**Background**

We make moulded plastic toys and want a small camera quadcopter for beginners who fly at home and in the garden. They fly it from a handset or a phone and watch its video on the phone. They will bump into walls, and they expect to put small damage right themselves.

**Goals**

- Fly for 6 minutes on a charge, on a 3.7 V supply at a mean power of 14 W.
- Hold its height with the sticks released.
- Answer the handset at 25 m.
- Drift into a flat wall at 0.5 m/s without the blades touching it.
- Be visible from all round in a dim room.
- Let the owner change the battery and the parts that crashes damage without tools. The battery must not go in upside down.

**Constraints**

- Volume: 200,000 a year. This is a cheap product.
- Size: no more than 190 x 190 mm and 40 mm high, ready to fly.
- Flying mass: no more than 65 g.
- Environment: calm, dry air, indoors and out.
- Video: use our stock 480p camera, with a 10 x 10 mm board and a 7 mm lens barrel, and its 14 x 26 mm Wi-Fi module, joined by a flat cable. The camera looks straight ahead and carries no other payload.
- Tooling: no more than four side slides in any mould.
- Labour: assembly is by hand, with screwdrivers and simple bench presses.

# The design

Coordinates: z is up from the floor, the nose points to -y, and the origin lies midway between the rotors. Sizes are in mm.

## What the flight asks for

I budget 50 g. The pieces come out nearer 60 g: airframe 36, battery pack 19, four rotors at 1.1 and four motor shafts at 0.2. Each rotor must therefore hold 15 g in hover. The pack lies toward the tail and puts the centre of mass about 7 behind the middle. With 82 between front and rear rotors, each rear one carries 60 x (0.5 + 7/82) / 2 = 17.6 g. I want about half as much again for climbing and steering, which is 26 g, but the drive gives 23 g a rotor. That leaves a little under a third in reserve, and only about a quarter once the guards are full rings, so climbing and steering must be tried at that load and on a nearly flat cell. If they fall short, the motors must be stronger.

At 0.5 m/s the craft carries 0.5 x 0.060 x 0.5² = 7.5 mJ. If two guards share it and each gives 2 mm, each sees about 4 N.

## Decisions

1. **Four fixed rotors, steered by speed alone.** Two coaxial rotors of 170 would fit the size limit and sweep 22,700 mm², against 13,700 for my four of 66. They would also need a tilting linkage to steer. Four rotors need only four motor currents, so this layout wins on parts and hand labour. The axes stand 82 apart, which leaves 16 between neighbouring discs.

2. **One gear stage for each rotor.** A 7 x 16 coreless motor gives about 0.7 mN m an ampere. I estimate 0.8 A in hover at 13,000 rpm, which through 2:1 at 90% is 0.8 x 0.7 x 2 x 0.9 = 1.01 mN m. Driving the same propeller directly would take 1.01 / 0.7 = 1.44 A, and flight would fall to about 4.2 minutes. A smaller, faster propeller suits direct drive, but its ideal power for the same thrust rises as its diameter falls. I accept the price: eight gears and eight bushes.
   - The gears have 10 and 20 teeth of module 0.4 on 6.0 centres. Backlash is 0.12 and root clearance 0.16, so they still turn with the centres 0.14 too close.
   - At the 3 A limit the rotor gets about 4 mN m. On the wheel's 4 mm pitch radius that is a tooth force of 1 N.

3. **Motor and bearing seats in one moulding.** Each leg of the lower shell holds the motor and, 6 outboard, a tube with two sintered bushes. The joint between the shells then has no effect on the gear mesh.
   - The 1.5 hardened shaft runs in bushes 11.2 apart, centre to centre. In hover the upper one carries about 0.33 N on 1.5 x 2 mm, or 0.1 MPa at 1 m/s, which is light for oiled bronze.
   - A collar at the shaft's foot carries the lift to the lower bush, with 0.2 of float.
   - Three crush ribs grip the motor can, 0.08 tight. They run straight while the bore around them has draft.

4. **Two ABS shells, parted at z = 19.5.** Walls are 1.0. Eight 1.4 x 4 screws enter from below and reach 3.0 into the upper shell's bosses, where they cut their own thread. One close round socket and one slotted socket on a diagonal locate the shells; the other six are 3.6 wide round 3.1 bosses, which allows for different shrinkage.

5. **Open guard bars on plug-in arms.** A full ring of 38 radius with the bar's 1.7 x 1.5 section weighs about 0.64 g, so four add 2.6 g before their spokes. I fit a short bar at 46.5 radius on two rails instead. A flat wall meets the bars 7 ahead of the blades at nose and tail, and 10 at the sides. Chair legs and fingers can still reach the blades, so shielding them is missed. Before release each guard must become a full ring round its rotor, level with the blade tips. A bare ring of this section, held only at the arm, is too limber to keep a wall or a finger off the blades, so spokes that pass under them have to be worked out. So has a latch that a thumb can press between the rear rings: they would close over the present one, and stand 25 apart only 20 behind it. A lever that long and as thin as this one would meet the lid before its hook let go. Whether a blade can cut a finger that comes from above or below must be tested, and if it can, the blades must be made softer and blunter until they don't.
   - Ledges on the guard run in grooves at the arm's tip, and two barbs click into notches. I estimate 8 N to plug in and 14 N to pull past the barbs.

6. **A slide-in pack with a 520 mAh cell.** Motors, video and lamps draw 4 x 0.8 + 0.2 + 0.05 = 3.45 A in hover. Using 80% of the cell gives 0.416 / 3.45 h = 7.2 minutes, and a little less with the flight board's own draw. At the brief's 14 W it is 0.416 x 3.7 / 14 h = 6.6 minutes. Six minutes at 14 W needs 473 mAh, and this cell is a tenth over that. One of 400 mAh would be 3 g lighter in a pack 15 shorter, but would last only 5.1 minutes at 14 W. The price is a pack that stands 20 out at the tail.
   - With all motors at their limit the draw is 12.3 A. The cell gives 20 A for 10 s, and the plug bears 15 A.
   - The lid is cemented to its tray and held in a bench press while it cures. A weld would save the curing time, but needs an ultrasonic welder, which hand assembly doesn't have.
   - The latch is part of the pack's lid, so a worn latch is replaced with the pack.
   - A 0.9 rib on the lid makes an upside-down pack 9.4 high, and the mouth beside the latch's notch is 8.75.

7. **Flight electronics on one board above the pack.** The four-layer board is 22.6 x 46.2 x 0.8. It carries the controller, radio, inertial sensor and a barometer, which holds the height. Foam over the barometer shields it from draughts. Each motor has its own current sensing; the controller stops all four if one draws over 2 A for 0.2 s.

8. **Camera held in the nose by the shells.** Its board stands in slotted posts of the lower shell, and forks in the upper one press on its top edge. A polycarbonate face grips the lens barrel inside a chromed ABS ring, behind its lip.

## Wires and antennas

- Motor leads leave the foot of the can, climb a groove in the leg and run through the hollow arm in two notched ribs.
- An LED lies in each arm tip under a clear cover. Its leads pass outside a wall round the gears, then under the motor leads.
- Both 2.4 GHz antennas are quarter-wave wires, 31 long. The radio's runs under the roof, away from the cell; the Wi-Fi module's climbs inside the nose's side wall.

## Making

- **Shells, guards, button, battery case, nose ring:** injection-moulded ABS; the ring is then chromed. The lower shell uses all four slides, for the grooves at its arm tips. The upper shell needs none.
- **Propellers:** moulded polypropylene, which bends in a knock.
- **Gears:** acetal pinion on nylon wheel, each with its teeth in one mould half so that no parting line crosses them.
- **Camera face and lamp covers:** moulded polycarbonate.
- **Flight board:** etched, placed and reflowed in panels, whose rails carry the fiducials and are broken off the boards' short ends afterwards. **Foam:** die cut.
- **Bought:** motors, shafts, collars, bushes, cell, connectors, barometer, switch, LEDs, camera, Wi-Fi module and screws.

## Assembly and service

1. Press the bushes into the lower shell. Lay in the LEDs, their covers and the Wi-Fi module while the arms are empty.
2. Press pinions on motors and wheels on shafts. Push in the motors, drop in the shafts and press on the collars from below.
3. Lower in the nose with its camera. Screw down the flight board, press in nine plugs, then fit foam and button.
4. Lower the upper shell over the shafts and drive eight screws.
5. Press on the propellers, plug in the guards and slide in the pack, whose lid has been cemented beforehand.

Propellers, guards and pack come off from outside. To open the shells, pull the propellers first: their 4.4 hubs don't pass the 2.2 shaft holes.

## Check against the brief

The full guard rings and the longer latch that I call for before release aren't in the model yet.

- **Size:** met, 169 x 162 x 34 against 190 x 190 x 40.
- **Mass:** to be weighed. The pieces make 60 g, over my own 50 g budget. The full rings bring it to about 60 + 2.6 = 63 g, and their spokes, the longer latch and the flight board's chips, which aren't among the pieces, must fit in the 2 g left.
- **Flight time:** not shown yet. The sums give 0.8 x 0.52 x 3.7 / 14 h = 6.6 minutes at 14 W and about 7 in steady hover, if 80% of the charge comes at a mean of 3.7 V. The cell's discharge curve at 3.8 A must confirm that, or the cell must grow.
- **Supply:** 3.7 V is met with one cell. A mean of 14 W isn't shown: hover takes a little over 3.45 x 3.7 = 13 W on estimated currents, and at 65 g (4 x 0.8 x 65/60 + 0.25) x 3.7 = 13.8 W. It must be measured with the full rings on.
- **Height hold and 25 m range:** to be tested. The radio antenna's end is free and may shift, so it needs a clip.
- **Wall at 0.5 m/s:** to be tested. The clearance is there, but a wall meets the bars at their ends and loads the slender rails sideways. Their bend must be worked out against the 7 there is now and the 4 inside a ring of 38 radius. A hard knock bends or breaks a guard.
- **Blades out of reach of fingers and chair legs:** missed, the short bars leave them open.
- **Visible in a dim room:** to be tested.
- **Changes without tools:** to be tested by hand. A propeller takes an estimated 35 N to press on. The guard's barbs are only 0.3 high, and the battery hook has play.
- **Battery upside down:** met, refused at the mouth, 9.4 against 8.75.
- **Camera and Wi-Fi module:** met, both fit. The Wi-Fi shield lies only 0.2 under the battery case, so the module's height tolerance and its heat on the cell must be worked out.
- **Volume:** not shown yet. Every plastic piece is moulded, which suits 200,000 a year, but cavities, cycle times and assembly stations are still to be planned.
- **Environment:** met for dry air, which needs no seals. Steadiness outdoors is to be tested.
- **Slides:** met, four at most.
- **Hand assembly:** met if the motors, LEDs, Wi-Fi module and cell are ordered with connectors on their leads. The aircraft then goes together with presses, screws, plugs, clicks and glue, and the battery lid is cemented in a bench press, which costs curing time. The lid's joint is still to be drop tested.
- **Cost:** not costed; parts, moulds and labour must be priced.

Other weak spots: the button has a light grip on its switch, the crush ribs stop 1.6 short of the motor can's upper end, the bosses leave only about 1.0 of wall round the ten screws' pilot holes, and the pack stands so far out at the tail that a drop can land on it. Before release the button's pull-off, the motors' hold, the bosses' stripping torque and a drop on the pack's end must be tried, and what gives way made stronger.

design.py (build123d, millimetres) builds the pieces and their assembly, and ends with product, the parts list, where each made piece names the folder of its shop programs. Its other words: bodies: what moves as one, the first standing still; joins: how the copies of a body hold; joints: a tree, each at 0 in the pose drawn; holds_by: the pair that keeps a setting, or hand, or load; stops: copies that meet at the end of a range; couples: gears, screws, belts and cables; cables: drawn only; order: each copy with the way it comes from, and how far; show: about six seconds of the product at work; yearly: how many are made in a year; spec: the ratings, loads, sizes and flows of such a product; drives: what moves each axis; tools: tool points with their payload; balances: it walks, flies, swims or balances; tolerances: datums, sizes and fits that matter, by piece. Part 1 of 2:

FILE: design.py
"""Palm-sized camera quadcopter: two moulded shells, four geared rotors, plug-in guards and a slide-in battery."""

import functools
import math
from bisect import bisect
from itertools import accumulate, pairwise

from build123d import *


# Airframe. The nose points to -y. An arm's own frame has its rotor axis at the origin, x outward, z from the floor.
SPAN = 82  # between neighbouring rotor axes
ARM_ANGLE = 40  # of each arm from the cross axis
SEAM = 19.5  # where the shells part
WALL = 1.0
RIB = 1.1
PLAY = 0.12  # on each side, between mouldings that lie in each other
SQUEEZE = 0.03  # how far a rib, pad or barb is drawn into what it presses on
LEAD_IN = 0.3
DRAFT = 1.5  # of the skin at the seam
RIB_DRAFT = 0.7  # of ribs, bosses, pods and end walls
SHUT_OFF = 3  # lean of a window's edge where the mould's halves shut on each other
COVE = 0.5  # radius of an inside corner between two walls
NOSE, TAIL = -27.8, 38.4  # ends of the shells
ARM_END = 7.1
# Rows of the skin: place, half width, top, bottom, fullness above and below the seam (2 is an ellipse).
BODY_ROWS = [
    (NOSE, 11.2, 29.3, 9.7, 2.05, 2.1),
    (-24, 13.2, 29.6, 8.6, 2.15, 2.55),
    (-18, 14.2, 29.9, 7.7, 2.4, 3.2),
    (-10, 14.5, 30.1, 7.3, 2.7, 3.7),
    (0, 14.6, 30.2, 7.2, 2.8, 3.8),
    (12, 14.0, 30.2, 7.3, 2.8, 4.1),
    (24, 13.2, 29.9, 7.9, 2.6, 4.8),
    (33, 12.7, 28.4, 8.5, 2.4, 5.5),
    (TAIL, 12.4, 26.2, 8.8, 2.3, 5.8),
]
ARM_ROWS = [
    (-50, 7.0, 23.6, 15.4, 2.4, 2.4),
    (-36, 5.6, 23.0, 15.9, 2.4, 2.4),
    (-28, 4.8, 22.7, 16.2, 2.4, 2.4),
    (-20, 4.6, 22.6, 16.4, 2.4, 2.4),
    (-13, 5.3, 22.8, 16.3, 2.4, 2.6),
    (-6, 7.0, 23.8, 15.9, 2.4, 3.0),
    (0, 7.2, 23.7, 15.4, 2.4, 3.0),
    (4, 6.1, 23.4, 15.9, 2.5, 3.0),
    (ARM_END, 4.1, 22.9, 17.0, 2.6, 3.0),
]
# Where an arm runs into the body its sections turn parallel to the flank and swell: place, skew, swell.
ROOT_ROWS = [(-41, 35, 1.9), (-38, 35, 1.7), (-35.5, 35, 1.0), (-33.5, 35, 0.4), (-30, 33, 0.05), (-26, 24, 0), (-14, 0, 0), (ARM_END, 0, 0)]

# The back: raised panel, vents and perforations
PANEL_W, PANEL_FRONT, PANEL_REAR, PANEL_RISE = 13.2, -13.2, 20.4, 0.3
VENT_W, VENT_L = 1.6, 3.0
VENTS = [(0, 17), (0, 10.4), (-2.6, 11.8), (2.6, 11.8), (-2.6, 4), (2.6, 4)]
TAIL_VENT_Y, TAIL_VENT_W, TAIL_VENT_L = 25, 3.6, 4.6
PERFORATION = 1.0
PERFORATIONS = [(0, -16.4), (0, -19.6), (0, -23.2), (2.1, -18.6), (2, -15), (3.8, -14.5), (5.3, -13.7), (6.5, -12.6), (7.3, -11.2)]  # and their mirror images
SLIT_X, SLIT_Y, SLIT_L, SLIT_ANGLE = 7.8, -8.6, 3.2, 62  # at each end of the perforations' arc
ARM_VENT_X, ARM_VENT_Y, ARM_VENT_L = -8, 4.2, 4.2
BELLY_VENT_L, BELLY_VENT_PITCH, BELLY_VENT_COUNT = 8, 3, 5

# Rotor drive
MODULE, PINION_TEETH, WHEEL_TEETH = 0.4, 10, 20
SHIFT, DEDENDUM, BACKLASH, PRESSURE_ANGLE = 0.25, 1.4, 0.12, 20  # they mesh with the centres 0.14 off either way
CENTRES = MODULE * (PINION_TEETH + WHEEL_TEETH) / 2
MOTOR_D, MOTOR_L, MOTOR_SHAFT, MOTOR_SHAFT_OUT, MOTOR_NOSE = 7, 16, 1.0, 5, 2.5  # coreless motor 7 x 16
MOTOR_LEDGE, LEDGE_BORE, LEDGE_GAP = 1.4, 4.3, 1.8
MOTOR_TOP = MOTOR_LEDGE + MOTOR_L
PINION_Z, PINION_W, PINION_GRIP = 18.1, 3.0, 0.03  # pressed on the plain shaft
WHEEL_Z, WHEEL_W, WHEEL_HUB_D, WHEEL_HUB_TOP = 18.5, 2.0, 3.4, 21.4
GRIP = 0.03  # the bores of wheel and button are this much under what they grip
PRESS_BAND, PINION_BAND = [-0.04, 0.03], [-0.05, 0.01]  # under and over, on the moulded bores that carry torque
BUSH_SEAT_BAND, MOTOR_SEAT_BAND = [-0.05, 0.04], [-0.06, 0.04]  # likewise on the pods' seats, the motor's with its crush ribs
# The shaft runs in two bushes in the pod's tube. At rest the wheel's hub lies on the upper one; a collar carries the lift to the lower one.
SHAFT_D, SHAFT_L, SHAFT_TOP, SHAFT_HOLE = 1.5, 28, 31, 2.2
BUSH_PLAY, BUSH_D, BUSH_L, BUSH_GRIP, BUSH_BOSS_D = 0.02, 3, 2, 0.06, 5  # sintered bush 1.5 x 3 x 2
THRUST_D, THRUST_L, END_FLOAT = 2.5, 1.5, 0.2
KNURL_D, KNURL_Z, KNURL_L = 1.56, 18.4, 2.8  # a diamond knurl holds the wheel, also against the push that seats a propeller
SHAFT_FOOT = SHAFT_TOP - SHAFT_L
LOWER_BUSH_Z, UPPER_BUSH_Z = SHAFT_FOOT + THRUST_L + END_FLOAT, 15.9
WHEEL_FOOT = UPPER_BUSH_Z + BUSH_L
FENCE_WHEEL_R, FENCE_MOTOR_R, FENCE_END = 4.55, 3.9, -5.5  # a wall round the gears, outside which the lamp's leads lie
CAP_W, CAP_L, CAP_FOOT, CAP_TOP, CAP_SPREAD = 4.2, 5, 22.9, 24.5, 1.4  # the hump over both shafts
HOLD_DOWN_X, HOLD_DOWN_Y, HOLD_DOWN_D = -9.0, 2.1, 1.4  # pins that keep the motor down

# Pods
POD_D, POD_VALLEY, FOOT_CHAMFER = 9.2, 1.0, 0.4
TUBE_D = 5.0
FLARE_FOOT, FLARE_TOP, FLARE = 13.4, 16.9, 1.1  # where a pod blends into its arm
POD_TOP, TUBE_BORE, SEAT_DRAFT, SEAT_PLAY = 18.2, 2.0, 0.6, 0.1
SEAT_RIB_D, SEAT_RIB_TOP, SEAT_RIB_ANGLES, SEAT_GRIP = 1.0, 15.8, (0, 102, -102), 0.08  # crush ribs, which run down to the ledge
LEAD_WAY_X, LEAD_WAY_D, LEAD_RIB_D = -9.4, 2.3, 4.2  # groove for the motor's leads
POD_SLOT_W, POD_SLOT_TOP = 1.9, 9.8
SLOT_RELIEF_W, SLOT_RELIEF_TOP = 1.8, 9.0  # inside the wall a slot widens toward the foot

# Lead clips in an arm: notched cross ribs, and a pip on each side of the gears' fence
CLIP_XS, CLIP_Y, CLIP_W, CLIP_FLOOR, CLIP_TOP = (-20, -25.5), 2.2, 0.75, 18.0, 19.4
PIP_D, PIP_RISE, PIP_ANGLE = 0.8, 0.2, 100

# Propeller. Rows of a blade: radius, leading and trailing edge across, their heights, thickness.
HUB_D, HUB_FOOT, HUB_TOP, HUB_BAND = 4.4, 25, 34, (29.6, 32.5)
HUB_RECESS_D, HUB_RECESS_Z = 2.2, 31.8
HUB_GRIP, HUB_GRIP_L, HUB_VENT_D = 0.06, 1.6, 1.0  # the bore grips the shaft's end, for 35 N, and only guides it below
BLADE_EDGE, BLADE_CAMBER = 0.7, 0.04
BLADE_ROWS = [
    (1.0, 1.3, -1.8, 32.4, 29.8, 1.3),
    (3.0, 2.1, -4.4, 32.7, 28.1, 1.2),
    (5.5, 3.7, -6.7, 32.5, 26.9, 1.1),
    (8.5, 4.8, -7.2, 32.1, 26.8, 1.0),
    (14, 4.2, -6.6, 31.7, 27.7, 0.95),
    (22, 3.0, -5.5, 31.3, 29.0, 0.9),
    (29, 1.9, -4.5, 31.0, 30.1, 0.85),
    (31.8, 1.3, -3.4, 30.9, 30.4, 0.8),
    (33.0, 0.3, -1.4, 30.8, 30.7, 0.75),
]
BLADE_ANGLES = (-47, 42, -53, 50)

# Arm tip, lamp and guard. The tip is an I-section of the lower shell; the guard's ledges run in its two grooves.
TIP_END, TIP_LIP_W, TIP_FOOT, TIP_FLOOR, TIP_LEAD = 12.6, 7.2, 17.3, 18.3, 0.7
TIP_WEB_W, TIP_FLANGE_W, TIP_TOP, TIP_TIE = 4.0, 5.5, 20.4, 1.0  # a tie closes the lamp's channel at its end
LAMP_D, LAMP_SLOT, LAMP_X, LAMP_L = 2, 2.1, 7.3, 4.2
COVER_W, COVER_TOP, COVER_ROUND, COVER_END = 5.4, 21.9, 1.3, 13.8
COVER_TAIL, COVER_TAIL_W, COVER_NECK_TOP = 4.8, 3.4, 21.5  # the upper shell's end wall presses on its neck
LEDGE_PLAY, LEDGE_PAD_L, LEDGE_GRIP, LEDGE_RELIEF = 0.04, 1.0, 0.02, 0.12  # a pad at each end of a ledge is tight in the groove
BARB_X, BARB_L, BARB_RISE, BARB_LEAD, BARB_BACK = 11.0, 0.4, 0.3, 20, 35  # the barbs click in at 8 N and hold 14 N, at 1.6% strain
RAIL_OUT, RAIL_IN, RAIL_FLARE_X, RAIL_FLARE = 4.0, TIP_FLANGE_W / 2 + LEDGE_PLAY, 33, 1.3
COLLAR_L, GUARD_COLLAR_TOP, COLLAR_ROUND = 1.0, 23.0, 2.7
BAR_R, BAR_W, BAR_HALF_ANGLE = 46.5, 1.7, 19.7
BRACE_X, BRACE_ANGLE = 27.8, 30
# Rows of the guard seen from the side: place, underside, top. It is a plug-in spare.
GUARD_ROWS = [(ARM_END - 0.5, 18.4, 20.9), (13, 18.4, 21.1), (20, 19.2, 21.5), (28, 20.3, 22.2), (33, 21.7, 23.3), (36.3, 23.4, 25.1), (38.8, 25.7, 27.5), (41.1, 27.8, 29.4), (43.3, 28.4, 29.9), (48, 28.4, 29.9)]

# Screws 1.4 x 4 and their bosses
SCREW_D, SCREW_L, SCREW_HEAD_D, SCREW_HEAD_H = 1.4, 4, 2.7, 1.15
PILOT_D, PILOT_DEPTH, CLEAR_D, COUNTERBORE_D = 1.1, 4.5, 1.6, 3.1
BOSS_D, SOCKET_BOSS_D, SOCKET_TOP = 3.1, 5.4, 20.4  # the sockets stand above the leads beside them
# Two inner sockets on one diagonal locate the shells, one round and one slotted along its arm. The other six leave their bosses free.
SOCKET_CLOSE_D, SOCKET_FREE_D, SHELL_CLEAR_D = 3.2, 3.6, 1.8  # the screws' holes are ISO 273 coarse
ROUND_LOCATOR_ARM, SLOT_LOCATOR_ARM = 0, 2
SCREW_XS, SCREW_SEAT = (-14.5, -31), 17.5
BOSS_FOOT = SCREW_SEAT + WALL

# Nose: half axes of the ellipses, across and upright
RING_ROOT, RING_FRONT, RING_L = (10.9, 9.7), (9.1, 8.55), 5.2
RING_MOUTH, RING_LIP, RING_SEAT = (8.2, 7.65), (8.0, 7.35), (8.4, 7.75)
RING_LIP_L = 0.9
NECK, NECK_L, LUG_X, LUG_W = (9.4, 8.75), 2.2, 10.2, 4
FACE_T, FACE_COLLAR_L, FACE_GRIP = 1.0, 1.5, 0.05
LENS_D, LENS_RISE = 5.8, 1.1
BARREL_D, BARREL_L, HOLDER_W, HOLDER_L, CAMERA_W, CAMERA_T = 7, 3.6, 8, 3.3, 10, 1.0  # M7 lens on a 10 x 10 board
FACE_BACK = NOSE - RING_L + RING_LIP_L + FACE_T
CAMERA_Y = FACE_BACK + BARREL_L + HOLDER_L  # front of the camera's board
CAMERA_POST_TOP, CAMERA_FORK_Z, CAMERA_GRIP_X, CAMERA_RIB_D = 19.0, 23.0, 4.65, 0.6

# Battery pack 75 x 20 x 8.5 and its bay
PACK_L, PACK_W, PACK_H, PACK_FRONT, PACK_Z, PACK_WALL, PACK_ROUND, PACK_CORNER = 75, 20, 8.5, -16.6, 10.8, 1.05, 1.0, 1.6
PACK_REAR, PACK_TOP = PACK_FRONT + PACK_L, PACK_Z + PACK_H
PACK_RIM = PACK_TOP - PACK_WALL
CELL_L, CELL_W, CELL_T, CELL_Y, CELL_BOARD_L = 66, 17.4, 6.0, -8.8, 2.0  # 6.9 cm3 at 280 Wh/L; 0.4 is left over it, for tape and swelling
LID_LIP_W, LID_LIP_H = 0.7, 0.35
KEY_H = 0.9  # a rib along the lid: upside down, the pack stops at the sill
# The latch is a lever on the closed lid. Its hook catches behind the upper shell's tail wall, and its end stops on the lid.
LATCH_W, LATCH_T, LATCH_FRONT, LATCH_ROOT, LATCH_PAD, LATCH_END, LATCH_GAP, LATCH_STROKE = 11, 1.3, 25.1, 26.6, 43.4, 46, 1.0, 2.2
HOOK_Y, HOOK_H, HOOK_LEAD = TAIL - WALL - 0.15, 0.7, 20
PAD_RIB_D, PAD_RIB_PITCH, PAD_RIB_COUNT = 1.2, 1.8, 3
PULL_TAB_W, PULL_TAB_H, PULL_TAB_T = 12, 4, 1.2  # it ends 2 below the belly
SOCKET_W, SOCKET_L, SOCKET_NOSE_W, SOCKET_NOSE_Z = 8, 3.4, 7, 13.2
SOCKET_Y = PACK_FRONT + PACK_WALL + 0.15
PIN_D, PIN_PITCH, PIN_L, PIN_Z = 1.5, 4, 4.0, 15.6
PLUG_W, PLUG_L, PLUG_FOOT, PLUG_LEG_D, PLUG_HOLE_D = 8, 3.6, 12.8, 1.2, 1.5
PLUG_Y = PACK_FRONT - 0.5 - PLUG_L / 2  # the pack stops on the shell, short of the plug's body
PACK_STOP_L, PACK_STOP_TOP = 1.4, 17
BAY_PLAY, SILL_Z = 0.3, PACK_Z - 0.05
FLOOR_RAIL_X, FLOOR_RAILS = 7.8, [(-14.5, -2), (2, TAIL - 0.6)]  # the Wi-Fi module's leads pass through the gap
SIDE_RAIL_T, SIDE_RAIL_TOP, SIDE_RAIL_MERGE, SIDE_RAIL_RAMP = 1.0, 13, 15, 1.2
BAY_RIB_YS, BAY_RIB_OUT, BOARD_REST_Y = (-5, 5), 13.25, 22.4
PACK_GUIDE_X, PACK_GUIDE_Y = 7.8, (29, TAIL - 0.6)

BOARD_W, BOARD_FRONT, BOARD_REAR, BOARD_T, BOARD_Z, BOARD_CORNER = 22.6, -21.6, 24.6, 0.8, 20.5, 2
BOARD_TOP = BOARD_Z + BOARD_T
BOARD_SCREWS = [(-6.6, -19), (6.6, -19)]
# Wire-to-board connectors: the socket's size across its poles, along and high; the plug's likewise; the pitch
MOTOR_SOCKET, MOTOR_PLUG, MOTOR_PITCH = (4.2, 4.5, 1.55), (2.9, 3.5, 1.2), 1.2  # Molex Pico-EZmate: pressed in from above, the leads leave sideways
SIGNAL_SOCKET, SIGNAL_PLUG, SIGNAL_PITCH = (3.8, 2.0, 1.75), (2.4, 1.2, 1.85), 0.8  # JST SUR, top entry, with two poles
SOCKET_FLOOR, PLUG_KEY = 0.35, 0.4
MOTOR_SOCKET_X, MOTOR_SOCKET_Y = 8.3, 13.6
SIGNAL_SOCKET_X, LAMP_SOCKET_YS, WIFI_SOCKET_Y = 9.2, (-7.9, 19.3), 0
ANTENNA_PAD = (-6.4, 22.8)
BAROMETER_AT, BAROMETER_SIZE = (0, -13.2), (2, 2.5, 0.95)
FOAM_D, FOAM_T, FOAM_SQUEEZE = 5, 6, 0.9
WIFI_W, WIFI_L, WIFI_T, WIFI_Y, WIFI_Z, WIFI_CAN = 14, 26, 0.8, 1, 8.8, (11, 15, 1.0)
BUTTON_Y, BUTTON_D, BUTTON_TOP, BUTTON_GUIDE_Z = -3.6, 7.6, 30.9, 28.5
BUTTON_FLANGE_D, BUTTON_PLAY, BUTTON_FLOAT = 9.2, 0.2, 0.3  # it floats under the roof, which therefore can't hold the switch down
SWITCH_W, SWITCH_H, SWITCH_BODY_H, SWITCH_KNOB_D, SWITCH_SPAN, SWITCH_LEG_PITCH, SWITCH_TRAVEL = 6, 7, 3.5, 3.5, 9, 4.5, 0.25  # tactile switch 6 x 6 x 7

SIDES = (-1, 1)
UP = (Align.CENTER, Align.CENTER, Align.MIN)
CORNERS = ((-1, -1), (1, -1), (1, 1), (-1, 1))
ROTORS = ("front right", "front left", "rear left", "rear right")  # the aircraft's own sides
ARMS = [Location((sx * SPAN / 2, sy * SPAN / 2, 0), (0, 0, sy * (90 - sx * (90 - ARM_ANGLE)))) for sx, sy in CORNERS]


def on_arm(k, x, y, z):
    """A point of arm k's own frame, in the aircraft's."""
    return [round(v, 3) for v in (ARMS[k] * Pos(x, y, z)).position]


def along_arm(k, dx, dy, dz):
    """A direction of arm k's own frame, in the aircraft's."""
    return [round(b - a, 3) for a, b in zip(on_arm(k, 0, 0, 0), on_arm(k, dx, dy, dz))]


def slope(degrees):
    return math.tan(math.radians(degrees))


def row_at(rows, x):
    """The row at x, on curves that pass through the given rows and never overshoot them."""
    steps = [b[0] - a[0] for a, b in zip(rows, rows[1:])]
    rates = [[(v - u) / h for u, v in zip(a, b)] for a, b, h in zip(rows, rows[1:], steps)]
    slopes = [rates[0], *([2 * p * q / (p + q) if p * q > 0 else 0 for p, q in zip(a, b)] for a, b in zip(rates, rates[1:])), rates[-1]]
    k = min(max(bisect([r[0] for r in rows], x) - 1, 0), len(steps) - 1)
    h = steps[k]
    t = (x - rows[k][0]) / h
    return [(1 + 2 * t) * (1 - t) ** 2 * a + t * (1 - t) ** 2 * h * p + t * t * (3 - 2 * t) * b + t * t * (t - 1) * h * q
            for a, b, p, q in zip(rows[k], rows[k + 1], slopes[k], slopes[k + 1])]


def half_section(rows, x, side, wall, rake=0.0, skew=0.0, swell=0.0):
    """Half an outline across X, above (side 1) or below (-1) the seam, a wall inside the skin; rake and skew tip its plane."""
    base = SEAM - side * 0.2 * bool(wall)

    def point(turn):
        y = 0
        for _ in range(4 if skew else 1):
            row, ahead = row_at(rows, x + skew * y), row_at(rows, x + skew * y + 0.1)
            inset = [wall * math.hypot(1, (b - a) / 0.1) - swell for a, b in zip(row, ahead)]
            crown, n = (row[2] - inset[2], row[4]) if side > 0 else (row[3] + inset[3], row[5])
            rise = abs(crown - base) * round(math.sin(turn), 9) ** (2 / n)
            y = (row[1] - inset[1] - slope(DRAFT) * rise) * math.copysign(abs(math.cos(turn)) ** (2 / n), math.cos(turn))
        return Vector(x + rake * rise + skew * y, y, base + side * rise)

    turns = [k * math.pi / 60 for k in range(61)]
    run = [0, *accumulate((b - a).length for a, b in pairwise(map(point, turns)))]
    spots = [(bisect(run, s := run[-1] * k / 12) - 1, s) for k in range(1, 12)]
    points = [point(t) for t in (0, *(turns[i] + turns[1] * (s - run[i]) / (run[i + 1] - run[i]) for i, s in spots), math.pi)]
    ways = [Vector(way * rake - skew * slope(DRAFT), -slope(DRAFT), way * side).normalized() * (run[-1] / 12) for way in (1, -1)]
    return Wire([Edge.make_spline(points, ways, parameters=list(range(13)), scale=False), Edge.make_line(points[-1], points[0])])


def stations(first, last, count):
    return [first + (last - first) * k / (count - 1) for k in range(count)]


@functools.cache
def body_half(side, wall):
    rakes = stations(slope(RIB_DRAFT), -slope(RIB_DRAFT), 19)
    sections = [half_section(BODY_ROWS, x, side, wall, rake) for x, rake in zip(stations(NOSE + wall, TAIL - wall, 19), rakes)]
    half = Solid.make_loft(sections)
    if side > 0 and wall == WALL:  # the roof runs into both end walls with a cove
        half = half.fillet(COVE, [e for end in half.faces().filter_by(GeomType.PLANE) for e in end.edges() if e.bounding_box().size.Z > WALL])
    return half.rotate(Axis.Z, 90)


@functools.cache
def arm_half(side, wall, hand):
    roots = [row_at(ROOT_ROWS, x) for x in stations(ROOT_ROWS[0][0], ARM_END - wall, 27)]
    return Solid.make_loft([half_section(ARM_ROWS, x, side, wall, 0, hand * slope(skew), swell * (1 - 0.6 * wall)) for x, skew, swell in roots])


@functools.cache
def hull(side, wall=0):
    """Body and four arms on one side of the seam: the skin, or with a wall the room inside it."""
    with BuildPart() as whole:
        add(body_half(side, wall))
        add([arm_half(side, wall, sx * sy).moved(arm) for arm, (sx, sy) in zip(ARMS, CORNERS)])
    return whole.part


def peg(d, start, end, draft=RIB_DRAFT):
    """A round boss or core pin that is d across at its free end, and has draft from there back to start."""
    root = d / 2 + slope(draft) * abs(end - start)
    radii = (root, d / 2) if end > start else (d / 2, root)
    return Solid.make_cone(*radii, abs(end - start), Plane.XY.offset(min(start, end)))


def fin(x, y, width, length, start, end, draft=RIB_DRAFT):
    """A rib that measures width x length at its free end, and has draft from there back to start."""
    more = 2 * slope(draft) * abs(end - start)
    return Solid.make_loft([Wire.make_rect(width + m, length + m, Plane((x, y, z))) for m, z in ((more, start), (0, end))], ruled=True)


def rod(d, start, end):
    return Solid.make_cylinder(d / 2, end - start, Plane.XY.offset(start))


def hood(width, top, radius, start, end, foot=SEAM):
    """A round-shouldered bar along an arm's tip."""
    with BuildPart() as bar:
        with BuildSketch(Plane.YZ.offset(start)) as section:
            with Locations((0, (top + foot) / 2)):
                Rectangle(width, top - foot)
            fillet(section.vertices().group_by(Axis.Y)[-1], radius)
        extrude(amount=end - start)
    return bar.part


def nose_opening(reach=NOSE - 1):
    """The way through the shells' front wall, which squeezes the nose ring's neck from above and below."""
    with BuildPart() as way:
        with BuildSketch(Plane.XZ.offset(-reach)):
            with Locations((0, SEAM)):
                Ellipse(NECK[0] + PLAY, NECK[1] - SQUEEZE)
        extrude(amount=reach - NOSE - NECK_L - 0.2)
    return way.part


def cover_window(reach=ARM_END + 1):
    """The notch in the upper shell's end wall, which straddles the arm's tip and presses on the lamp cover's neck."""
    return hood(TIP_FLANGE_W + 0.2, COVER_NECK_TOP - SQUEEZE, 0.7, ARM_END - WALL - 0.2, reach, SEAM - 1)


def latch_under(y):
    """The height of the latch lever's underside."""
    return PACK_TOP + LATCH_GAP + (LATCH_STROKE - LATCH_GAP) * (y - LATCH_ROOT) / (LATCH_PAD - LATCH_ROOT)


LATCH_NOTCH_TOP = round(latch_under(TAIL) + LATCH_T + 0.1, 1)


def latch_notch(reach=TAIL + 1):
    """The way through the upper shell's tail wall for the pack's key and latch."""
    return fin(0, (reach + TAIL - 2 * WALL) / 2, LATCH_W + 1.2, reach - TAIL + 2 * WALL, SEAM - 1, LATCH_NOTCH_TOP)


def bay_mouth(reach=TAIL + 1):
    """The battery's way through the tail wall."""
    half, high = PACK_W / 2 + BAY_PLAY, SEAM + 1 - SILL_Z
    with BuildPart() as way:
        with BuildSketch(Plane.XZ.offset(-reach)) as section:
            Polygon((-half, SILL_Z), (half, SILL_Z), (half + high * slope(SHUT_OFF), SEAM + 1), (-half - high * slope(SHUT_OFF), SEAM + 1), align=None)
            fillet(section.vertices().group_by(Axis.Y)[0], PACK_ROUND + BAY_PLAY)
        extrude(amount=reach - TAIL + WALL + 0.2)
    return way.part


def crush_rib(d, foot, top):
    """An upright V rib whose crest lies on the z axis and faces -x. It slims toward its top, which runs back as a lead-in."""
    rows = [(d / 5, 0, foot), (d / 40, 0, top - 2 * LEAD_IN), (d / 40, LEAD_IN + 0.05, top)]
    return Solid.make_loft([Wire.make_polygon([(x, -half, z), (x + d / 2, -half - d / 4, z), (x + d / 2, half + d / 4, z), (x, half, z)]) for half, x, z in rows], ruled=True)


def motor_seat():
    """The motor's bore in a pod, with three crush ribs along the can. The leads pass through a gap in the ledge, and climb in a groove."""
    with BuildPart() as bore:
        add(peg(MOTOR_D + SEAT_PLAY, SEAM, MOTOR_LEDGE, SEAT_DRAFT))
        rib = crush_rib(SEAT_RIB_D, MOTOR_LEDGE - 0.5, SEAT_RIB_TOP).moved(Pos((MOTOR_D - SEAT_GRIP) / 2, 0))
        add([rib.rotate(Axis.Z, angle) for angle in SEAT_RIB_ANGLES], mode=Mode.SUBTRACT)
        add([peg(LEDGE_BORE, MOTOR_LEDGE + 1, -1), fin(-LEDGE_BORE / 2, 0, LEDGE_GAP, LEDGE_GAP, MOTOR_LEDGE + 1, -1)])
    with BuildPart() as seat:
        with Locations((-CENTRES, 0)):
            add(bore.part)
        with Locations((LEAD_WAY_X, 0)):
            add(peg(LEAD_WAY_D, SEAM, -1))
    return seat.part


def funnel(d, mouth, up):
    """The lead-in of a bore whose mouth looks up (1) or down (-1)."""
    return Solid.make_cone(d / 2 - LEAD_IN, d / 2 + LEAD_IN + 0.1, 2 * LEAD_IN + 0.1, Plane((0, 0, mouth - up * 2 * LEAD_IN), z_dir=(0, 0, up)))


def tube_bore():
    """A bush is pressed into each end of the pod's tube, against a shoulder, where its seat is tightest. The tube is open below, so that a pin can back the shaft."""
    seat, shoulder = (BUSH_D - BUSH_GRIP) / 2, LOWER_BUSH_Z + BUSH_L
    mouth = lambda length: seat + slope(RIB_DRAFT) * length
    with BuildPart() as bore:
        with BuildSketch(Plane.XZ):
            Polygon((0, -1), (mouth(shoulder + 1), -1), (seat, shoulder), (TUBE_BORE / 2, shoulder), (TUBE_BORE / 2 + slope(RIB_DRAFT) * (UPPER_BUSH_Z - shoulder), UPPER_BUSH_Z),
                    (seat, UPPER_BUSH_Z), (mouth(BUSH_L - 0.15), WHEEL_FOOT - 0.15), (seat + LEAD_IN, WHEEL_FOOT + 0.1), (0, WHEEL_FOOT + 0.1), align=None)
        revolve(axis=Axis.Z)
    return bore.part


def camera_slot():
    """The slot for the camera's board in its two posts, with a crush rib on either face in each."""
    floor = SEAM - CAMERA_W / 2
    rib = crush_rib(CAMERA_RIB_D, floor - 0.5, CAMERA_POST_TOP - 0.2).moved(Pos(CAMERA_T / 2 - SQUEEZE, 0))
    with BuildPart() as slot:
        add(fin(0, 0, CAMERA_W + 0.2, CAMERA_T + 0.2, SEAM, floor))
        add([rib.rotate(Axis.Z, face * 90).moved(Pos(side * CAMERA_GRIP_X, 0)) for side in SIDES for face in SIDES], mode=Mode.SUBTRACT)
    return slot.part.moved(Pos(Y=CAMERA_Y + CAMERA_T / 2))


def camera_forks(roof):
    """They come down over the top edge of the camera's board, pinch it and press it into its slots."""
    middle, half, top = CAMERA_Y + CAMERA_T / 2, (CAMERA_T - SQUEEZE) / 2, SEAM + CAMERA_W / 2 - SQUEEZE
    with BuildPart() as forks:
        add([fin(side * CAMERA_GRIP_X, middle, WALL, CAMERA_T + 2 * WALL, roof, CAMERA_FORK_Z) for side in SIDES])
        with BuildSketch(Plane.YZ.shift_origin((0, middle, 0))):
            Polygon((0, top), (half, top), (half, CAMERA_FORK_Z + 2 * LEAD_IN), (half + LEAD_IN, CAMERA_FORK_Z - 0.1), (0, CAMERA_FORK_Z - 0.1), align=None)
            mirror(about=Plane.YZ)
        extrude(amount=CAMERA_W, both=True, mode=Mode.SUBTRACT)
    return forks.part


def barb(back=0.0, longer=0.0, deeper=0.0):
    """The outline of the guard's barb on the +y side, which is also that of its notch: a shallow lead inboard, a steep back outboard."""
    crest, high = TIP_FLANGE_W / 2 - BARB_RISE, BARB_RISE + 0.3
    front, rear = BARB_X - BARB_L - longer, BARB_X + back
    return [(rear - deeper / slope(BARB_BACK), crest - deeper), (rear + high / slope(BARB_BACK), crest + high), (front - high / slope(BARB_LEAD), crest + high), (front, crest - deeper)]


def lamp_channel():
    with BuildPart() as channel:
        with Locations((ARM_END - WALL - 0.2, 0, TIP_FLOOR)):
            Box(TIP_END - TIP_TIE - ARM_END + WALL + 0.2, LAMP_SLOT, TIP_TOP + 1 - TIP_FLOOR, align=(Align.MIN, Align.CENTER, Align.MIN))
        with Locations((LAMP_X, 0, SEAM)):
            Box(TIP_END + 1 - LAMP_X, LAMP_SLOT, TIP_TOP + 1 - SEAM, align=(Align.MIN, Align.CENTER, Align.MIN))
    return channel.part


def arm_tip():
    """Lip, web and flange take the guard's load both ways, and run into the arm's end wall but for the lip."""
    root = ARM_END - WALL
    with BuildPart() as tip:
        with BuildSketch(Plane.XY.offset(TIP_FOOT)) as lip:
            with Locations((ARM_END - 0.5, 0)):
                Rectangle(TIP_END - ARM_END + 0.5, TIP_LIP_W, align=(Align.MIN, Align.CENTER))
            chamfer(lip.vertices().group_by(Axis.X)[-1], TIP_LEAD)
        extrude(amount=TIP_FLOOR - TIP_FOOT)
        with BuildSketch(Plane.XY.offset(TIP_FLOOR)) as web:
            with Locations((root, 0)):
                Rectangle(TIP_END - root, TIP_WEB_W, align=(Align.MIN, Align.CENTER))
            chamfer(web.vertices().group_by(Axis.X)[-1], LEAD_IN)
        extrude(amount=SEAM - TIP_FLOOR)
        with BuildSketch(Plane.XY.offset(SEAM)) as flange:
            with Locations((root, 0)):
                Rectangle(TIP_END - root, TIP_FLANGE_W, align=(Align.MIN, Align.CENTER))
            chamfer(flange.vertices().group_by(Axis.X)[-1], LEAD_IN)
            for side in SIDES:
                Polygon(*[(x, side * y) for x, y in barb(longer=0.2, deeper=0.05)][::side], align=None, mode=Mode.SUBTRACT)
        extrude(amount=TIP_TOP - SEAM)
        with Locations((FENCE_WHEEL_R + 0.2, 0, TIP_FOOT - 0.3)):  # ties the root to the gears' fence, under the lamp's leads
            Box(root - FENCE_WHEEL_R, TIP_WEB_W, TIP_FLOOR - TIP_FOOT + 0.2, align=(Align.MIN, Align.CENTER, Align.MIN))
    return tip.part


def counterbore():
    return peg(COUNTERBORE_D, SCREW_SEAT - 3, SCREW_SEAT)


def boss_socket(width, length):
    """The room for one of the upper shell's screw bosses, with its lead-in; length lies along the arm."""
    with BuildPart() as room:
        for z, more in ((BOSS_FOOT, 0), (SOCKET_TOP - LEAD_IN, 0.06), (SOCKET_TOP + 0.1, 2 * LEAD_IN + 0.2)):
            with BuildSketch(Plane.XY.offset(z)):
                if length > width:
                    SlotOverall(length + more, width + more)
                else:
                    Circle((width + more) / 2)
        loft(ruled=True)
    return room.part


def boss_sockets(k):
    """Those of arm k, in the aircraft's frame."""
    free = (SOCKET_FREE_D, SOCKET_FREE_D)
    inner = {ROUND_LOCATOR_ARM: (SOCKET_CLOSE_D, SOCKET_CLOSE_D), SLOT_LOCATOR_ARM: (SOCKET_CLOSE_D, SOCKET_FREE_D)}.get(k, free)
    return [boss_socket(*size).moved(ARMS[k] * Pos(x, 0)) for x, size in zip(SCREW_XS, (free, inner))]


def pod_outline(grow, z):
    """Three circles in a row, with rounded valleys between them."""
    circles = [(0, TUBE_D / 2 + grow), (-CENTRES, POD_D / 2 + grow), (LEAD_WAY_X, LEAD_RIB_D / 2 + grow)]
    valley, turns = POD_VALLEY - grow, []
    for (xa, ra), (xb, rb) in pairwise(circles):
        along = ((ra + valley) ** 2 - (rb + valley) ** 2 + (xa - xb) ** 2) / (2 * (xa - xb))
        centre = Vector(xa - along, math.sqrt((ra + valley) ** 2 - along ** 2))
        turns += [Vector(x, 0) + (centre - Vector(x, 0)) * r / (r + valley) for x, r in ((xa, ra), (xb, rb))]
    with BuildSketch(Plane.XY.offset(z)) as outline:
        with BuildLine():
            for side in (-1, 1):
                a, b, c, d = [(p.X, side * p.Y) for p in turns]
                RadiusArc(a, b, side * valley)
                RadiusArc(b, c, -side * circles[1][1])
                RadiusArc(c, d, side * valley)
            ThreePointArc((a[0], -a[1]), (circles[0][1], 0), a)
            ThreePointArc(d, (LEAD_WAY_X - circles[2][1], 0), (d[0], -d[1]))
        make_face()
    return outline.sketch


def flare(d):
    """The blend from a pod's cylinder into the arm above it."""
    r = d / 2 + slope(RIB_DRAFT) * FLARE_FOOT - 0.05
    with BuildPart() as blend:
        with BuildSketch(Plane.XZ):
            with BuildLine():
                TangentArc((r, FLARE_FOOT), (r + FLARE, FLARE_TOP), tangent=(0.1, 1))
                Polyline((r + FLARE, FLARE_TOP), (r + FLARE + 0.03, POD_TOP - 0.2), (0, POD_TOP - 0.2), (0, FLARE_FOOT), (r, FLARE_FOOT))
            make_face()
        revolve(axis=Axis.Z)
    return blend.part


@functools.cache
def pod():
    """A leg: the motor's sleeve, the rotor shaft's tube outboard of it, and a rib over the leads."""
    with BuildPart() as leg:
        loft([pod_outline(-FOOT_CHAMFER, 0), pod_outline(0, FOOT_CHAMFER), pod_outline(slope(RIB_DRAFT) * POD_TOP, POD_TOP)], ruled=True)
        add([flare(d).rotate(Axis.Z, 20).moved(Pos(x, 0)) for x, d in ((-CENTRES, POD_D), (LEAD_WAY_X, LEAD_RIB_D))])
    return leg.part


def pod_slots():
    """Each pod's wall is slotted from its foot, fore and aft; the motor's ledge runs on behind the slots, whose backs lean in toward the foot."""
    back = MOTOR_D + 2 * SEAT_PLAY - 2 * slope(SHUT_OFF) * (POD_SLOT_TOP + 2)
    with BuildPart() as slots:
        for k in range(4):
            x, y, _ = on_arm(k, -CENTRES, 0, 0)
            with BuildSketch(Plane.XZ.offset(-y)) as section:
                with Locations((x, -1)):
                    Trapezoid(POD_SLOT_W + 2 * slope(1) * (POD_SLOT_TOP + 1), POD_SLOT_TOP + 1, 89, align=(Align.CENTER, Align.MIN))
                fillet(section.vertices().group_by(Axis.Y)[-1], POD_SLOT_W / 3)
            extrude(amount=POD_D / 2 + 0.6, both=True)
            for z in (SLOT_RELIEF_TOP, -1):
                with BuildSketch(Plane((x, y, z))):
                    Rectangle(SLOT_RELIEF_W + 2 * slope(SHUT_OFF) * (SLOT_RELIEF_TOP - z), MOTOR_D + SEAT_PLAY + 2 * slope(RIB_DRAFT) * (SLOT_RELIEF_TOP - z))
            loft(ruled=True)
            add(peg(back, SEAM, -2, SHUT_OFF).moved(Pos(x, y)), mode=Mode.SUBTRACT)
    return slots.part


def ribs_inside(side, ribs):
    """Ribs and bosses, trimmed so that they end within the body's wall."""
    with BuildPart() as room:
        add(body_half(side, WALL / 2))
        split(bisect_by=Plane.XY.offset(SEAM + side * 0.05), keep=Keep.TOP if side > 0 else Keep.BOTTOM)
        with Locations((0, 0, SEAM - side * (1.5 - 0.05))):  # past the seam they stay inside the other shell, and locate it
            Box(2 * BAY_RIB_OUT, SPAN, 3)
    with BuildPart() as inner:
        add(ribs)
        add(room.part, mode=Mode.INTERSECT)
    return inner.part


def cap(inset=0.0):
    """The hump on an arm, or with an inset the room under it."""
    with BuildPart() as hump:
        for z, width in ((CAP_FOOT - inset, CAP_W + 2 * CAP_SPREAD), (CAP_TOP - inset, CAP_W)):
            with BuildSketch(Plane.XY.offset(z)):
                with Locations((-CAP_L / 2, 0)):
                    SlotCenterToCenter(CAP_L, width - inset)
        loft()
        fillet(hump.edges().group_by(Axis.Z)[-1], 1.0)
    return hump.part


def make_upper_shell():
    roof = max(row[2] for row in BODY_ROWS) + 1
    with BuildPart() as panel:
        with BuildSketch(Plane.XY.offset(BUTTON_GUIDE_Z - 1)) as outline:
            with Locations((0, (PANEL_FRONT + PANEL_REAR) / 2)):
                Rectangle(PANEL_W, PANEL_REAR - PANEL_FRONT)
            fillet(outline.vertices().group_by(Axis.Y)[0], 5.5)
            fillet(outline.vertices().group_by(Axis.Y)[-1], 3)
        extrude(amount=4, taper=5)
        add(body_half(1, 0).moved(Pos(Z=PANEL_RISE)), mode=Mode.INTERSECT)
    with BuildPart() as shell:
        add(hull(1))
        add([panel.part, *[cap().moved(arm) for arm in ARMS]])
        add(hull(1, WALL), mode=Mode.SUBTRACT)
        # The button's guide, the pad over the barometer's foam, clamps for the camera and the board, and guides for the battery
        add(ribs_inside(1, [
            peg(BUTTON_FLANGE_D + 0.6, roof, BUTTON_GUIDE_Z).moved(Pos(Y=BUTTON_Y)),
            fin(*BAROMETER_AT, FOAM_D - 1, RIB, roof, BOARD_TOP + FOAM_T - FOAM_SQUEEZE),
            fin(*BAROMETER_AT, RIB, FOAM_D - 2.6, roof, BOARD_TOP + FOAM_T - FOAM_SQUEEZE),
            camera_forks(roof),
            *[fin(side * (BOARD_W / 2 + 1), BAY_RIB_YS[1], 3.6, RIB, roof, BOARD_TOP + 0.05) for side in (-1, 1)],
            *[fin(side * PACK_GUIDE_X, sum(PACK_GUIDE_Y) / 2, RIB, PACK_GUIDE_Y[1] - PACK_GUIDE_Y[0], roof, PACK_TOP + BAY_PLAY - 0.1) for side in (-1, 1)],
        ]))
        with BuildPart(mode=Mode.PRIVATE) as bosses:
            with Locations(*[(x, 0) for x in SCREW_XS]):
                add(peg(BOSS_D, SCREW_SEAT + PILOT_DEPTH + 0.3, BOSS_FOOT))
            with Locations((HOLD_DOWN_X, HOLD_DOWN_Y), (HOLD_DOWN_X, -HOLD_DOWN_Y)):
                add(peg(HOLD_DOWN_D, MOTOR_TOP + 5.3, MOTOR_TOP + 0.2))
        with BuildPart(mode=Mode.PRIVATE) as arm_holes:
            add([cap(WALL), rod(SHAFT_HOLE, SEAM, CAP_TOP + 1), cover_window()])
            with Locations(*[(x, 0) for x in SCREW_XS]):
                add(peg(PILOT_D - 0.05, SCREW_SEAT, SCREW_SEAT + PILOT_DEPTH))
            with BuildSketch(Plane.XY.offset(SEAM + 0.5)):
                with Locations((ARM_VENT_X, ARM_VENT_Y), (ARM_VENT_X, -ARM_VENT_Y)):
                    SlotOverall(ARM_VENT_L, PERFORATION)
            extrude(amount=CAP_TOP - SEAM)
        add([bosses.part.moved(arm) for arm in ARMS])
        add([arm_holes.part.moved(arm) for arm in ARMS], mode=Mode.SUBTRACT)
        add([nose_opening(), latch_notch(), funnel(BUTTON_D + 2 * BUTTON_PLAY, BUTTON_GUIDE_Z, -1).moved(Pos(Y=BUTTON_Y))], mode=Mode.SUBTRACT)
        with BuildSketch(Plane.XY.offset(roof)):
            with Locations((0, BUTTON_Y)):
                Circle(BUTTON_D / 2 + BUTTON_PLAY)
            with Locations(*[Location((side * SLIT_X, SLIT_Y), -side * SLIT_ANGLE) for side in SIDES]):
                SlotOverall(SLIT_L, PERFORATION)
            with Locations(*VENTS):
                SlotOverall(VENT_L, VENT_W, rotation=90)
            with Locations((0, TAIL_VENT_Y)):
                RectangleRounded(TAIL_VENT_W, TAIL_VENT_L, 0.6)
            with Locations(*{(side * x, y) for x, y in PERFORATIONS for side in (-1, 1)}):
                Circle(PERFORATION / 2)
        extrude(amount=-5, mode=Mode.SUBTRACT)
    return shell.part


def nose_frame(floor):
    """Two slotted posts for the camera's board, which run on into the posts of the flight board and the battery's stops."""
    front, back = CAMERA_Y - RIB, BOARD_SCREWS[1][1]
    with BuildPart() as frame:
        for side in (-1, 1):
            add(fin(side * (CAMERA_W / 2 + 0.3), CAMERA_Y + CAMERA_T / 2, 2, CAMERA_T + 2 * RIB + 0.1, floor, CAMERA_POST_TOP))
            add(fin(side * (CAMERA_W / 2 + 0.72), (front + back) / 2 + 0.2, RIB, back - front, floor, CAMERA_POST_TOP - 1))
        with Locations(*BOARD_SCREWS):
            add(peg(BOSS_D, floor, BOARD_Z))
        add([fin(x, PACK_FRONT - PACK_STOP_L / 2, RIB, PACK_STOP_L, floor, PACK_STOP_TOP) for x, _ in BOARD_SCREWS])
        add(camera_slot(), mode=Mode.SUBTRACT)
    return frame.part


def side_rails(floor):
    """They guide the pack from the tail's mouth to its stops. The rear one runs into the wall; the front one begins with a ramp."""
    bay, (front, rear) = PACK_W / 2 + BAY_PLAY, FLOOR_RAILS
    back = bay + SIDE_RAIL_T
    with BuildPart() as rails:
        with BuildSketch(Plane.XY.offset(SIDE_RAIL_TOP)):
            Polygon((bay, front[0]), (back, front[0]), (back, front[1]), (bay + SIDE_RAIL_T / 2, front[1]), (bay, front[1] - SIDE_RAIL_RAMP), align=None)
            Polygon((bay, rear[0]), (back, rear[0]), (back, SIDE_RAIL_MERGE), (BAY_RIB_OUT + 1, SIDE_RAIL_MERGE), (BAY_RIB_OUT + 1, rear[1]), (bay, rear[1]), align=None)
        extrude(amount=floor - SIDE_RAIL_TOP, taper=-RIB_DRAFT)
        mirror(about=Plane.YZ)
    return rails.part


def gear_fence(floor):
    """A wall round wheel and pinion. A pip on each side pinches the lamp's leads against the arm's wall."""
    with BuildPart() as fence:
        add([peg(2 * (r + WALL), floor, TIP_TOP).moved(Pos(x, 0)) for x, r in ((0, FENCE_WHEEL_R), (-CENTRES, FENCE_MOTOR_R))])
        add([peg(2 * r, TIP_TOP + 1, floor - 1).moved(Pos(x, 0)) for x, r in ((0, FENCE_WHEEL_R - 0.08), (-CENTRES, FENCE_MOTOR_R - 0.08))], mode=Mode.SUBTRACT)
        add(fin(FENCE_END - POD_D / 2, 0, POD_D, 2 * POD_D, TIP_TOP + 1, floor - 1), mode=Mode.SUBTRACT)
        pip = peg(PIP_D, floor, CLIP_TOP).moved(Pos(FENCE_WHEEL_R + WALL + PIP_RISE - PIP_D / 2, 0))
        add([pip.rotate(Axis.Z, side * PIP_ANGLE) for side in SIDES])
    return fence.part


@functools.cache
def lower_bosses(hand):
    """On an arm's floor: the upper bush's boss, the gears' fence, two sockets for the upper shell's screw bosses, and the lead clips."""
    floor = min(row[3] for row in ARM_ROWS)
    with BuildPart() as room:
        add(arm_half(-1, WALL / 2, hand))
        with Locations((0, 0, SEAM)):
            Box(SPAN, 2 * POD_D, 3, align=UP)
    with BuildPart() as bosses:
        add([fin(x, 0, WALL, POD_D + 1, floor, CLIP_TOP) for x in CLIP_XS])
        add([fin(x, side * CLIP_Y, 2 * WALL, CLIP_W, SEAM, CLIP_FLOOR) for x in CLIP_XS for side in SIDES], mode=Mode.SUBTRACT)
        add([peg(BUSH_BOSS_D, floor, WHEEL_FOOT - 0.05), gear_fence(floor)])
        with Locations(*[(x, 0) for x in SCREW_XS]):
            add(peg(SOCKET_BOSS_D, floor, SOCKET_TOP))
        add(room.part, mode=Mode.INTERSECT)
    return bosses.part


def make_lower_shell():
    floor = min(row[3] for row in BODY_ROWS)
    bay = PACK_W / 2 + BAY_PLAY
    with BuildPart() as arm_holes:
        add([motor_seat(), lamp_channel(), tube_bore()])
        with Locations(*[(x, 0) for x in SCREW_XS]):
            add([counterbore(), rod(SHELL_CLEAR_D, SCREW_SEAT - 1, SEAM)])
    with BuildPart() as shell:
        add(hull(-1))
        add([pod().moved(arm) for arm in ARMS])
        add(hull(-1, WALL), mode=Mode.SUBTRACT)
        # The bay's rails, the flight board's rests, the bed of the Wi-Fi board and the posts in the nose
        add(ribs_inside(-1, [
            nose_frame(floor),
            side_rails(floor),
            *[fin(side * (LUG_X + 0.6), NOSE + 1.4, 3, 1.4, floor, SEAM - LUG_W / 2 - 0.04) for side in SIDES],  # under the nose ring's lugs
            *[fin(side * FLOOR_RAIL_X, (a + b) / 2, RIB, b - a, floor, PACK_Z) for a, b in FLOOR_RAILS for side in SIDES],
            *[fin(side * (bay + 2.2), y, 4, RIB, floor, BOARD_Z if y in BAY_RIB_YS else SEAM - 0.4) for y in (*BAY_RIB_YS, BOARD_REST_Y) for side in SIDES],
            *[fin(side * (bay + 0.9), BOARD_REST_Y, 1.2, RIB - 0.1, SEAM - 1, BOARD_Z) for side in SIDES],
            *[fin(0, WIFI_Y + side * (WIFI_L / 2 - 2), 2 * FLOOR_RAIL_X, RIB, floor, WIFI_Z) for side in SIDES],
        ]))
        add([part.moved(arm) for arm, (sx, sy) in zip(ARMS, CORNERS) for part in (arm_tip(), lower_bosses(sx * sy))])
        add([arm_holes.part.moved(arm) for arm in ARMS], mode=Mode.SUBTRACT)
        add([socket for k in range(4) for socket in boss_sockets(k)], mode=Mode.SUBTRACT)
        add([pod_slots(), nose_opening(), bay_mouth()], mode=Mode.SUBTRACT)
        with Locations(*BOARD_SCREWS):
            add(peg(PILOT_D - 0.05, BOARD_TOP, BOARD_TOP - PILOT_DEPTH), mode=Mode.SUBTRACT)
        with BuildSketch(Plane.XY.offset(floor - 1)):
            with Locations((0, WIFI_Y)):
                with GridLocations(0, BELLY_VENT_PITCH, 1, BELLY_VENT_COUNT):
                    SlotOverall(BELLY_VENT_L, 1.2)
        extrude(amount=PACK_Z - floor, mode=Mode.SUBTRACT)
    return shell.part


def oval(halves, z, more=0.0):
    with BuildSketch(Plane.XY.offset(z)) as outline:
        Ellipse(halves[0] + more, halves[1] + more)
    return outline.sketch

def make_nose_ring():
    """z points forward from the shells' front wall."""
    lip = RING_L - RING_LIP_L
    with BuildPart() as ring:
        loft([oval(RING_ROOT, 0), oval(RING_FRONT, RING_L)])
        extrude(oval(NECK, -NECK_L), amount=NECK_L)
        with BuildSketch(Plane.YZ) as lugs:  # snug behind the front wall
            with Locations((0, -NECK_L)):
                Rectangle(LUG_W, NECK_L - WALL - SQUEEZE, align=(Align.CENTER, Align.MIN))
            chamfer(lugs.vertices().group_by(Axis.Y)[-1], LEAD_IN)
        extrude(amount=LUG_X, both=True)
        loft([oval(RING_SEAT, -NECK_L, 0.08), oval(RING_SEAT, lip)], mode=Mode.SUBTRACT)
        loft([oval(RING_LIP, lip), oval(RING_MOUTH, RING_L)], mode=Mode.SUBTRACT)
        fillet(ring.edges().group_by(Axis.Z)[-1], 0.4)
    return ring.part


def make_camera_face():
    """z points forward from its back; the collar there is pressed on the lens barrel."""
    with BuildPart() as face:
        extrude(oval(RING_SEAT, 0, -0.1), amount=FACE_T)
        add(peg(BARREL_D + 0.2 + 2 * WALL, 0, -FACE_COLLAR_L))
        add([rod(BARREL_D - FACE_GRIP, -FACE_COLLAR_L, 0), funnel(BARREL_D - FACE_GRIP, -FACE_COLLAR_L, -1), rod(LENS_D + 0.2, 0, FACE_T)], mode=Mode.SUBTRACT)
        chamfer(face.edges().filter_by(GeomType.CIRCLE).group_by(Axis.Z)[-1], 0.3)
    return face.part


def make_button():
    """A cap pressed on the switch's knob, down to a shoulder. It stands so little proud that the roof takes most of a hard press."""
    seat, shoulder, bore = BOARD_TOP + SWITCH_H, BUTTON_GUIDE_Z - BUTTON_FLOAT, (SWITCH_KNOB_D - GRIP) / 2
    flange, edge = shoulder - RIB, (BUTTON_D / 2 - 0.05 - LEAD_IN, BUTTON_TOP - 0.25)
    foot = flange - 0.6
    with BuildPart() as button:
        with BuildSketch(Plane.XZ):
            with BuildLine():
                Polyline(edge, (edge[0] + LEAD_IN, edge[1] - LEAD_IN), (BUTTON_D / 2, shoulder), (BUTTON_FLANGE_D / 2, shoulder), (BUTTON_FLANGE_D / 2, flange), (bore + RIB, flange), (bore + RIB - 0.05, foot),
                         (bore + LEAD_IN, foot), (bore, foot + LEAD_IN), (bore, seat), (bore - 0.4, seat), (bore - 0.45, BUTTON_TOP - 1.3), (0, BUTTON_TOP - 1.3), (0, BUTTON_TOP))
                TangentArc((0, BUTTON_TOP), edge, tangent=(1, 0))
            make_face()
        revolve(axis=Axis.Z)
    return button.part


def blade_rows():
    """The blade's rows, closer together at root and tip."""
    root, tip = BLADE_ROWS[0][0], BLADE_ROWS[-1][0]
    return [row_at(BLADE_ROWS, root + (tip - root) * (1 - math.cos(t)) / 2) for t in stations(0.0, math.pi, 19)]


def camber_line(row, hand, edge=0.0, middle=0.0):
    """Leading edge, middle and trailing edge of a blade's mean line, lifted by edge and middle."""
    x, lead, trail, high, low, _ = row
    return [(x, hand * lead, high + edge), (x, hand * (lead + trail) / 2, (high + low) / 2 + BLADE_CAMBER * (lead - trail) + middle), (x, hand * trail, low + edge)]


def propeller(hand):
    sections = []
    for row in blade_rows():
        top, under = (camber_line(row, hand, side * BLADE_EDGE / 2, side * row[5] / 2) for side in (1, -1))
        sections.append(Wire([Edge.make_three_point_arc(*top), Edge.make_line(top[2], under[2]), Edge.make_three_point_arc(*under[::-1]), Edge.make_line(under[0], top[0])]))
    blade, radius = Solid.make_loft(sections), HUB_D / 2
    grip, guide, step = (SHAFT_D - HUB_GRIP) / 2, (SHAFT_D + GRIP) / 2, SHAFT_TOP - 0.2 - HUB_GRIP_L
    with BuildPart() as prop:
        with BuildSketch(Plane.XZ):
            Polygon((0, HUB_FOOT), (radius - 0.15, HUB_FOOT), (radius, HUB_BAND[0]), (radius, HUB_BAND[1]), (radius - 0.05, HUB_TOP - 0.2), (radius - 0.25, HUB_TOP), (0, HUB_TOP), align=None)
        revolve(axis=Axis.Z)
        with PolarLocations(0, 2):
            add(blade)
        with BuildSketch(Plane.XZ):
            Polygon((0, HUB_FOOT), (guide + LEAD_IN, HUB_FOOT), (guide, HUB_FOOT + LEAD_IN), (guide, step - LEAD_IN), (grip, step), (grip, SHAFT_TOP), (HUB_VENT_D / 2, SHAFT_TOP), (HUB_VENT_D / 2, HUB_TOP), (0, HUB_TOP), align=None)
        revolve(axis=Axis.Z, mode=Mode.SUBTRACT)
        add(peg(HUB_RECESS_D - 0.1, HUB_TOP + 1, HUB_RECESS_Z), mode=Mode.SUBTRACT)
    return prop.part


def make_propeller_a():
    """Turns anticlockwise."""
    return propeller(1)


def make_propeller_b():
    """The mirror image, which turns clockwise."""
    return propeller(-1)


def guard_line(column, lift=0.0):
    """The underside (1) or top (2) of the guard, seen from the side."""
    return [(x, row_at(GUARD_ROWS, x)[column] + lift) for x in stations(GUARD_ROWS[0][0], GUARD_ROWS[-1][0], 28)]


def collar_opening(start=ARM_END - 1):
    return hood(2 * RAIL_IN, COVER_TOP + 0.05, COVER_ROUND + 0.05, start, ARM_END + COLLAR_L + 0.1, TIP_FOOT)


def make_guard():
    root, under, top = ARM_END, guard_line(1), guard_line(2)
    with BuildPart() as sweep_up:
        with BuildSketch(Plane.XZ):
            with BuildLine():
                Spline(*under)
                Spline(*top)
                Line(under[0], top[0])
                Line(under[-1], top[-1])
            make_face()
        extrude(amount=BAR_R / 2, both=True)
    with BuildPart() as guard:
        with BuildSketch() as plan:
            Circle(BAR_R)
            Circle(BAR_R - BAR_W, mode=Mode.SUBTRACT)
            Polygon((0, 0), (2 * BAR_R, -2 * BAR_R * slope(BAR_HALF_ANGLE)), (2 * BAR_R, 2 * BAR_R * slope(BAR_HALF_ANGLE)), align=None, mode=Mode.INTERSECT)
            with BuildSketch(mode=Mode.PRIVATE) as rail:
                with BuildLine():
                    end = BAR_R - BAR_W / 2
                    Polyline((RAIL_FLARE_X, RAIL_OUT), (root, RAIL_OUT), (root, RAIL_IN), (RAIL_FLARE_X, RAIL_IN))
                    TangentArc((RAIL_FLARE_X, RAIL_IN), (end, RAIL_IN + RAIL_FLARE), tangent=(1, 0))
                    TangentArc((RAIL_FLARE_X, RAIL_OUT), (end, RAIL_OUT + RAIL_FLARE + 0.3), tangent=(1, 0))
                    Line((end, RAIL_IN + RAIL_FLARE), (end, RAIL_OUT + RAIL_FLARE + 0.3))
                make_face()
                mirror(about=Plane.XZ)
            add(rail.sketch)
            fillet([v for v in plan.vertices() if v.X > RAIL_FLARE_X + 1 and 1 < abs(v.Y) < 2 * RAIL_OUT], 2.4)
            fillet([v for v in plan.vertices() if abs(v.Y) > 3 * RAIL_OUT], 0.4)
            with Locations((BRACE_X, 0)):
                Rectangle(RIB, (RAIL_IN + RAIL_OUT - 0.2) / math.cos(math.radians(BRACE_ANGLE)), rotation=-BRACE_ANGLE)
        extrude(amount=HUB_TOP)
        add(sweep_up.part, mode=Mode.INTERSECT)
        add(hood(2 * RAIL_OUT, GUARD_COLLAR_TOP, COLLAR_ROUND, root, ARM_END + COLLAR_L, GUARD_ROWS[0][1] + 0.05))
        add(collar_opening(), mode=Mode.SUBTRACT)
        add(guard_ledges())
    return guard.part


def guard_ledges():
    """A ledge inside each rail, tight in the tip's groove. Its barb bears on the ramp of its notch, and so draws the guard against the arm."""
    top, inner = SEAM + LEDGE_GRIP, TIP_WEB_W / 2 + LEDGE_PLAY
    low, a, b = top - LEDGE_RELIEF, ARM_END + LEDGE_PAD_L, TIP_END - LEDGE_PAD_L
    with BuildPart() as ledges:
        with BuildSketch(Plane.XZ.offset(-inner)):
            Polygon((ARM_END + LEAD_IN, TIP_FLOOR), (TIP_END, TIP_FLOOR), (TIP_END, top), (b, top), (b - LEAD_IN, low), (a + LEAD_IN, low), (a, top), (ARM_END + LEAD_IN, top),
                    (ARM_END, top - LEAD_IN), (ARM_END, TIP_FLOOR + LEAD_IN), align=None)
        extrude(amount=inner - TIP_LIP_W / 2)
        with BuildSketch(Plane.XY.offset(SEAM - 0.5)):
            Polygon(*barb(back=SQUEEZE), align=None)
        extrude(amount=TIP_TOP - 0.1 - SEAM + 0.5)
        mirror(about=Plane.XZ)
    return ledges.part


def make_lamp_cover():
    """It lies on the arm's tip and the gears' fence, keyed into the lamp's channel at both ends, and carries none of the guard's load."""
    neck, nose = ARM_END - WALL - 0.05, TIP_END + 0.05
    with BuildPart() as cover:
        add(hood(COVER_W, COVER_TOP, COVER_ROUND, ARM_END + 0.05, COVER_END, TIP_TOP))
        fillet([e for e in cover.faces().sort_by(Axis.X)[-1].edges() if e.center().Z > TIP_TOP + 0.05], 0.7)
        with Locations((nose, 0, TIP_TOP)):
            Box(COVER_END - nose, TIP_WEB_W - 0.2, TIP_TOP - TIP_FLOOR, align=(Align.MIN, Align.CENTER, Align.MAX))
        # Neck, tail and keys
        add([hood(COVER_W, COVER_NECK_TOP, 0.7, neck, ARM_END + 0.05, TIP_TOP), hood(COVER_TAIL_W, COVER_TOP - 0.1, 0.7, COVER_TAIL, neck, TIP_TOP)])
        for start, end in ((neck + 0.1, LAMP_X - 0.1), (TIP_END - TIP_TIE, nose)):
            with Locations((start, 0, TIP_TOP)):
                Box(end - start, LAMP_SLOT + SQUEEZE, TIP_TOP - SEAM - 0.1, align=(Align.MIN, Align.CENTER, Align.MAX))
        chamfer([e for e in cover.edges().filter_by(Axis.X) if abs(e.center().Z - SEAM - 0.1) < 0.01], 0.2)
    return cover.part
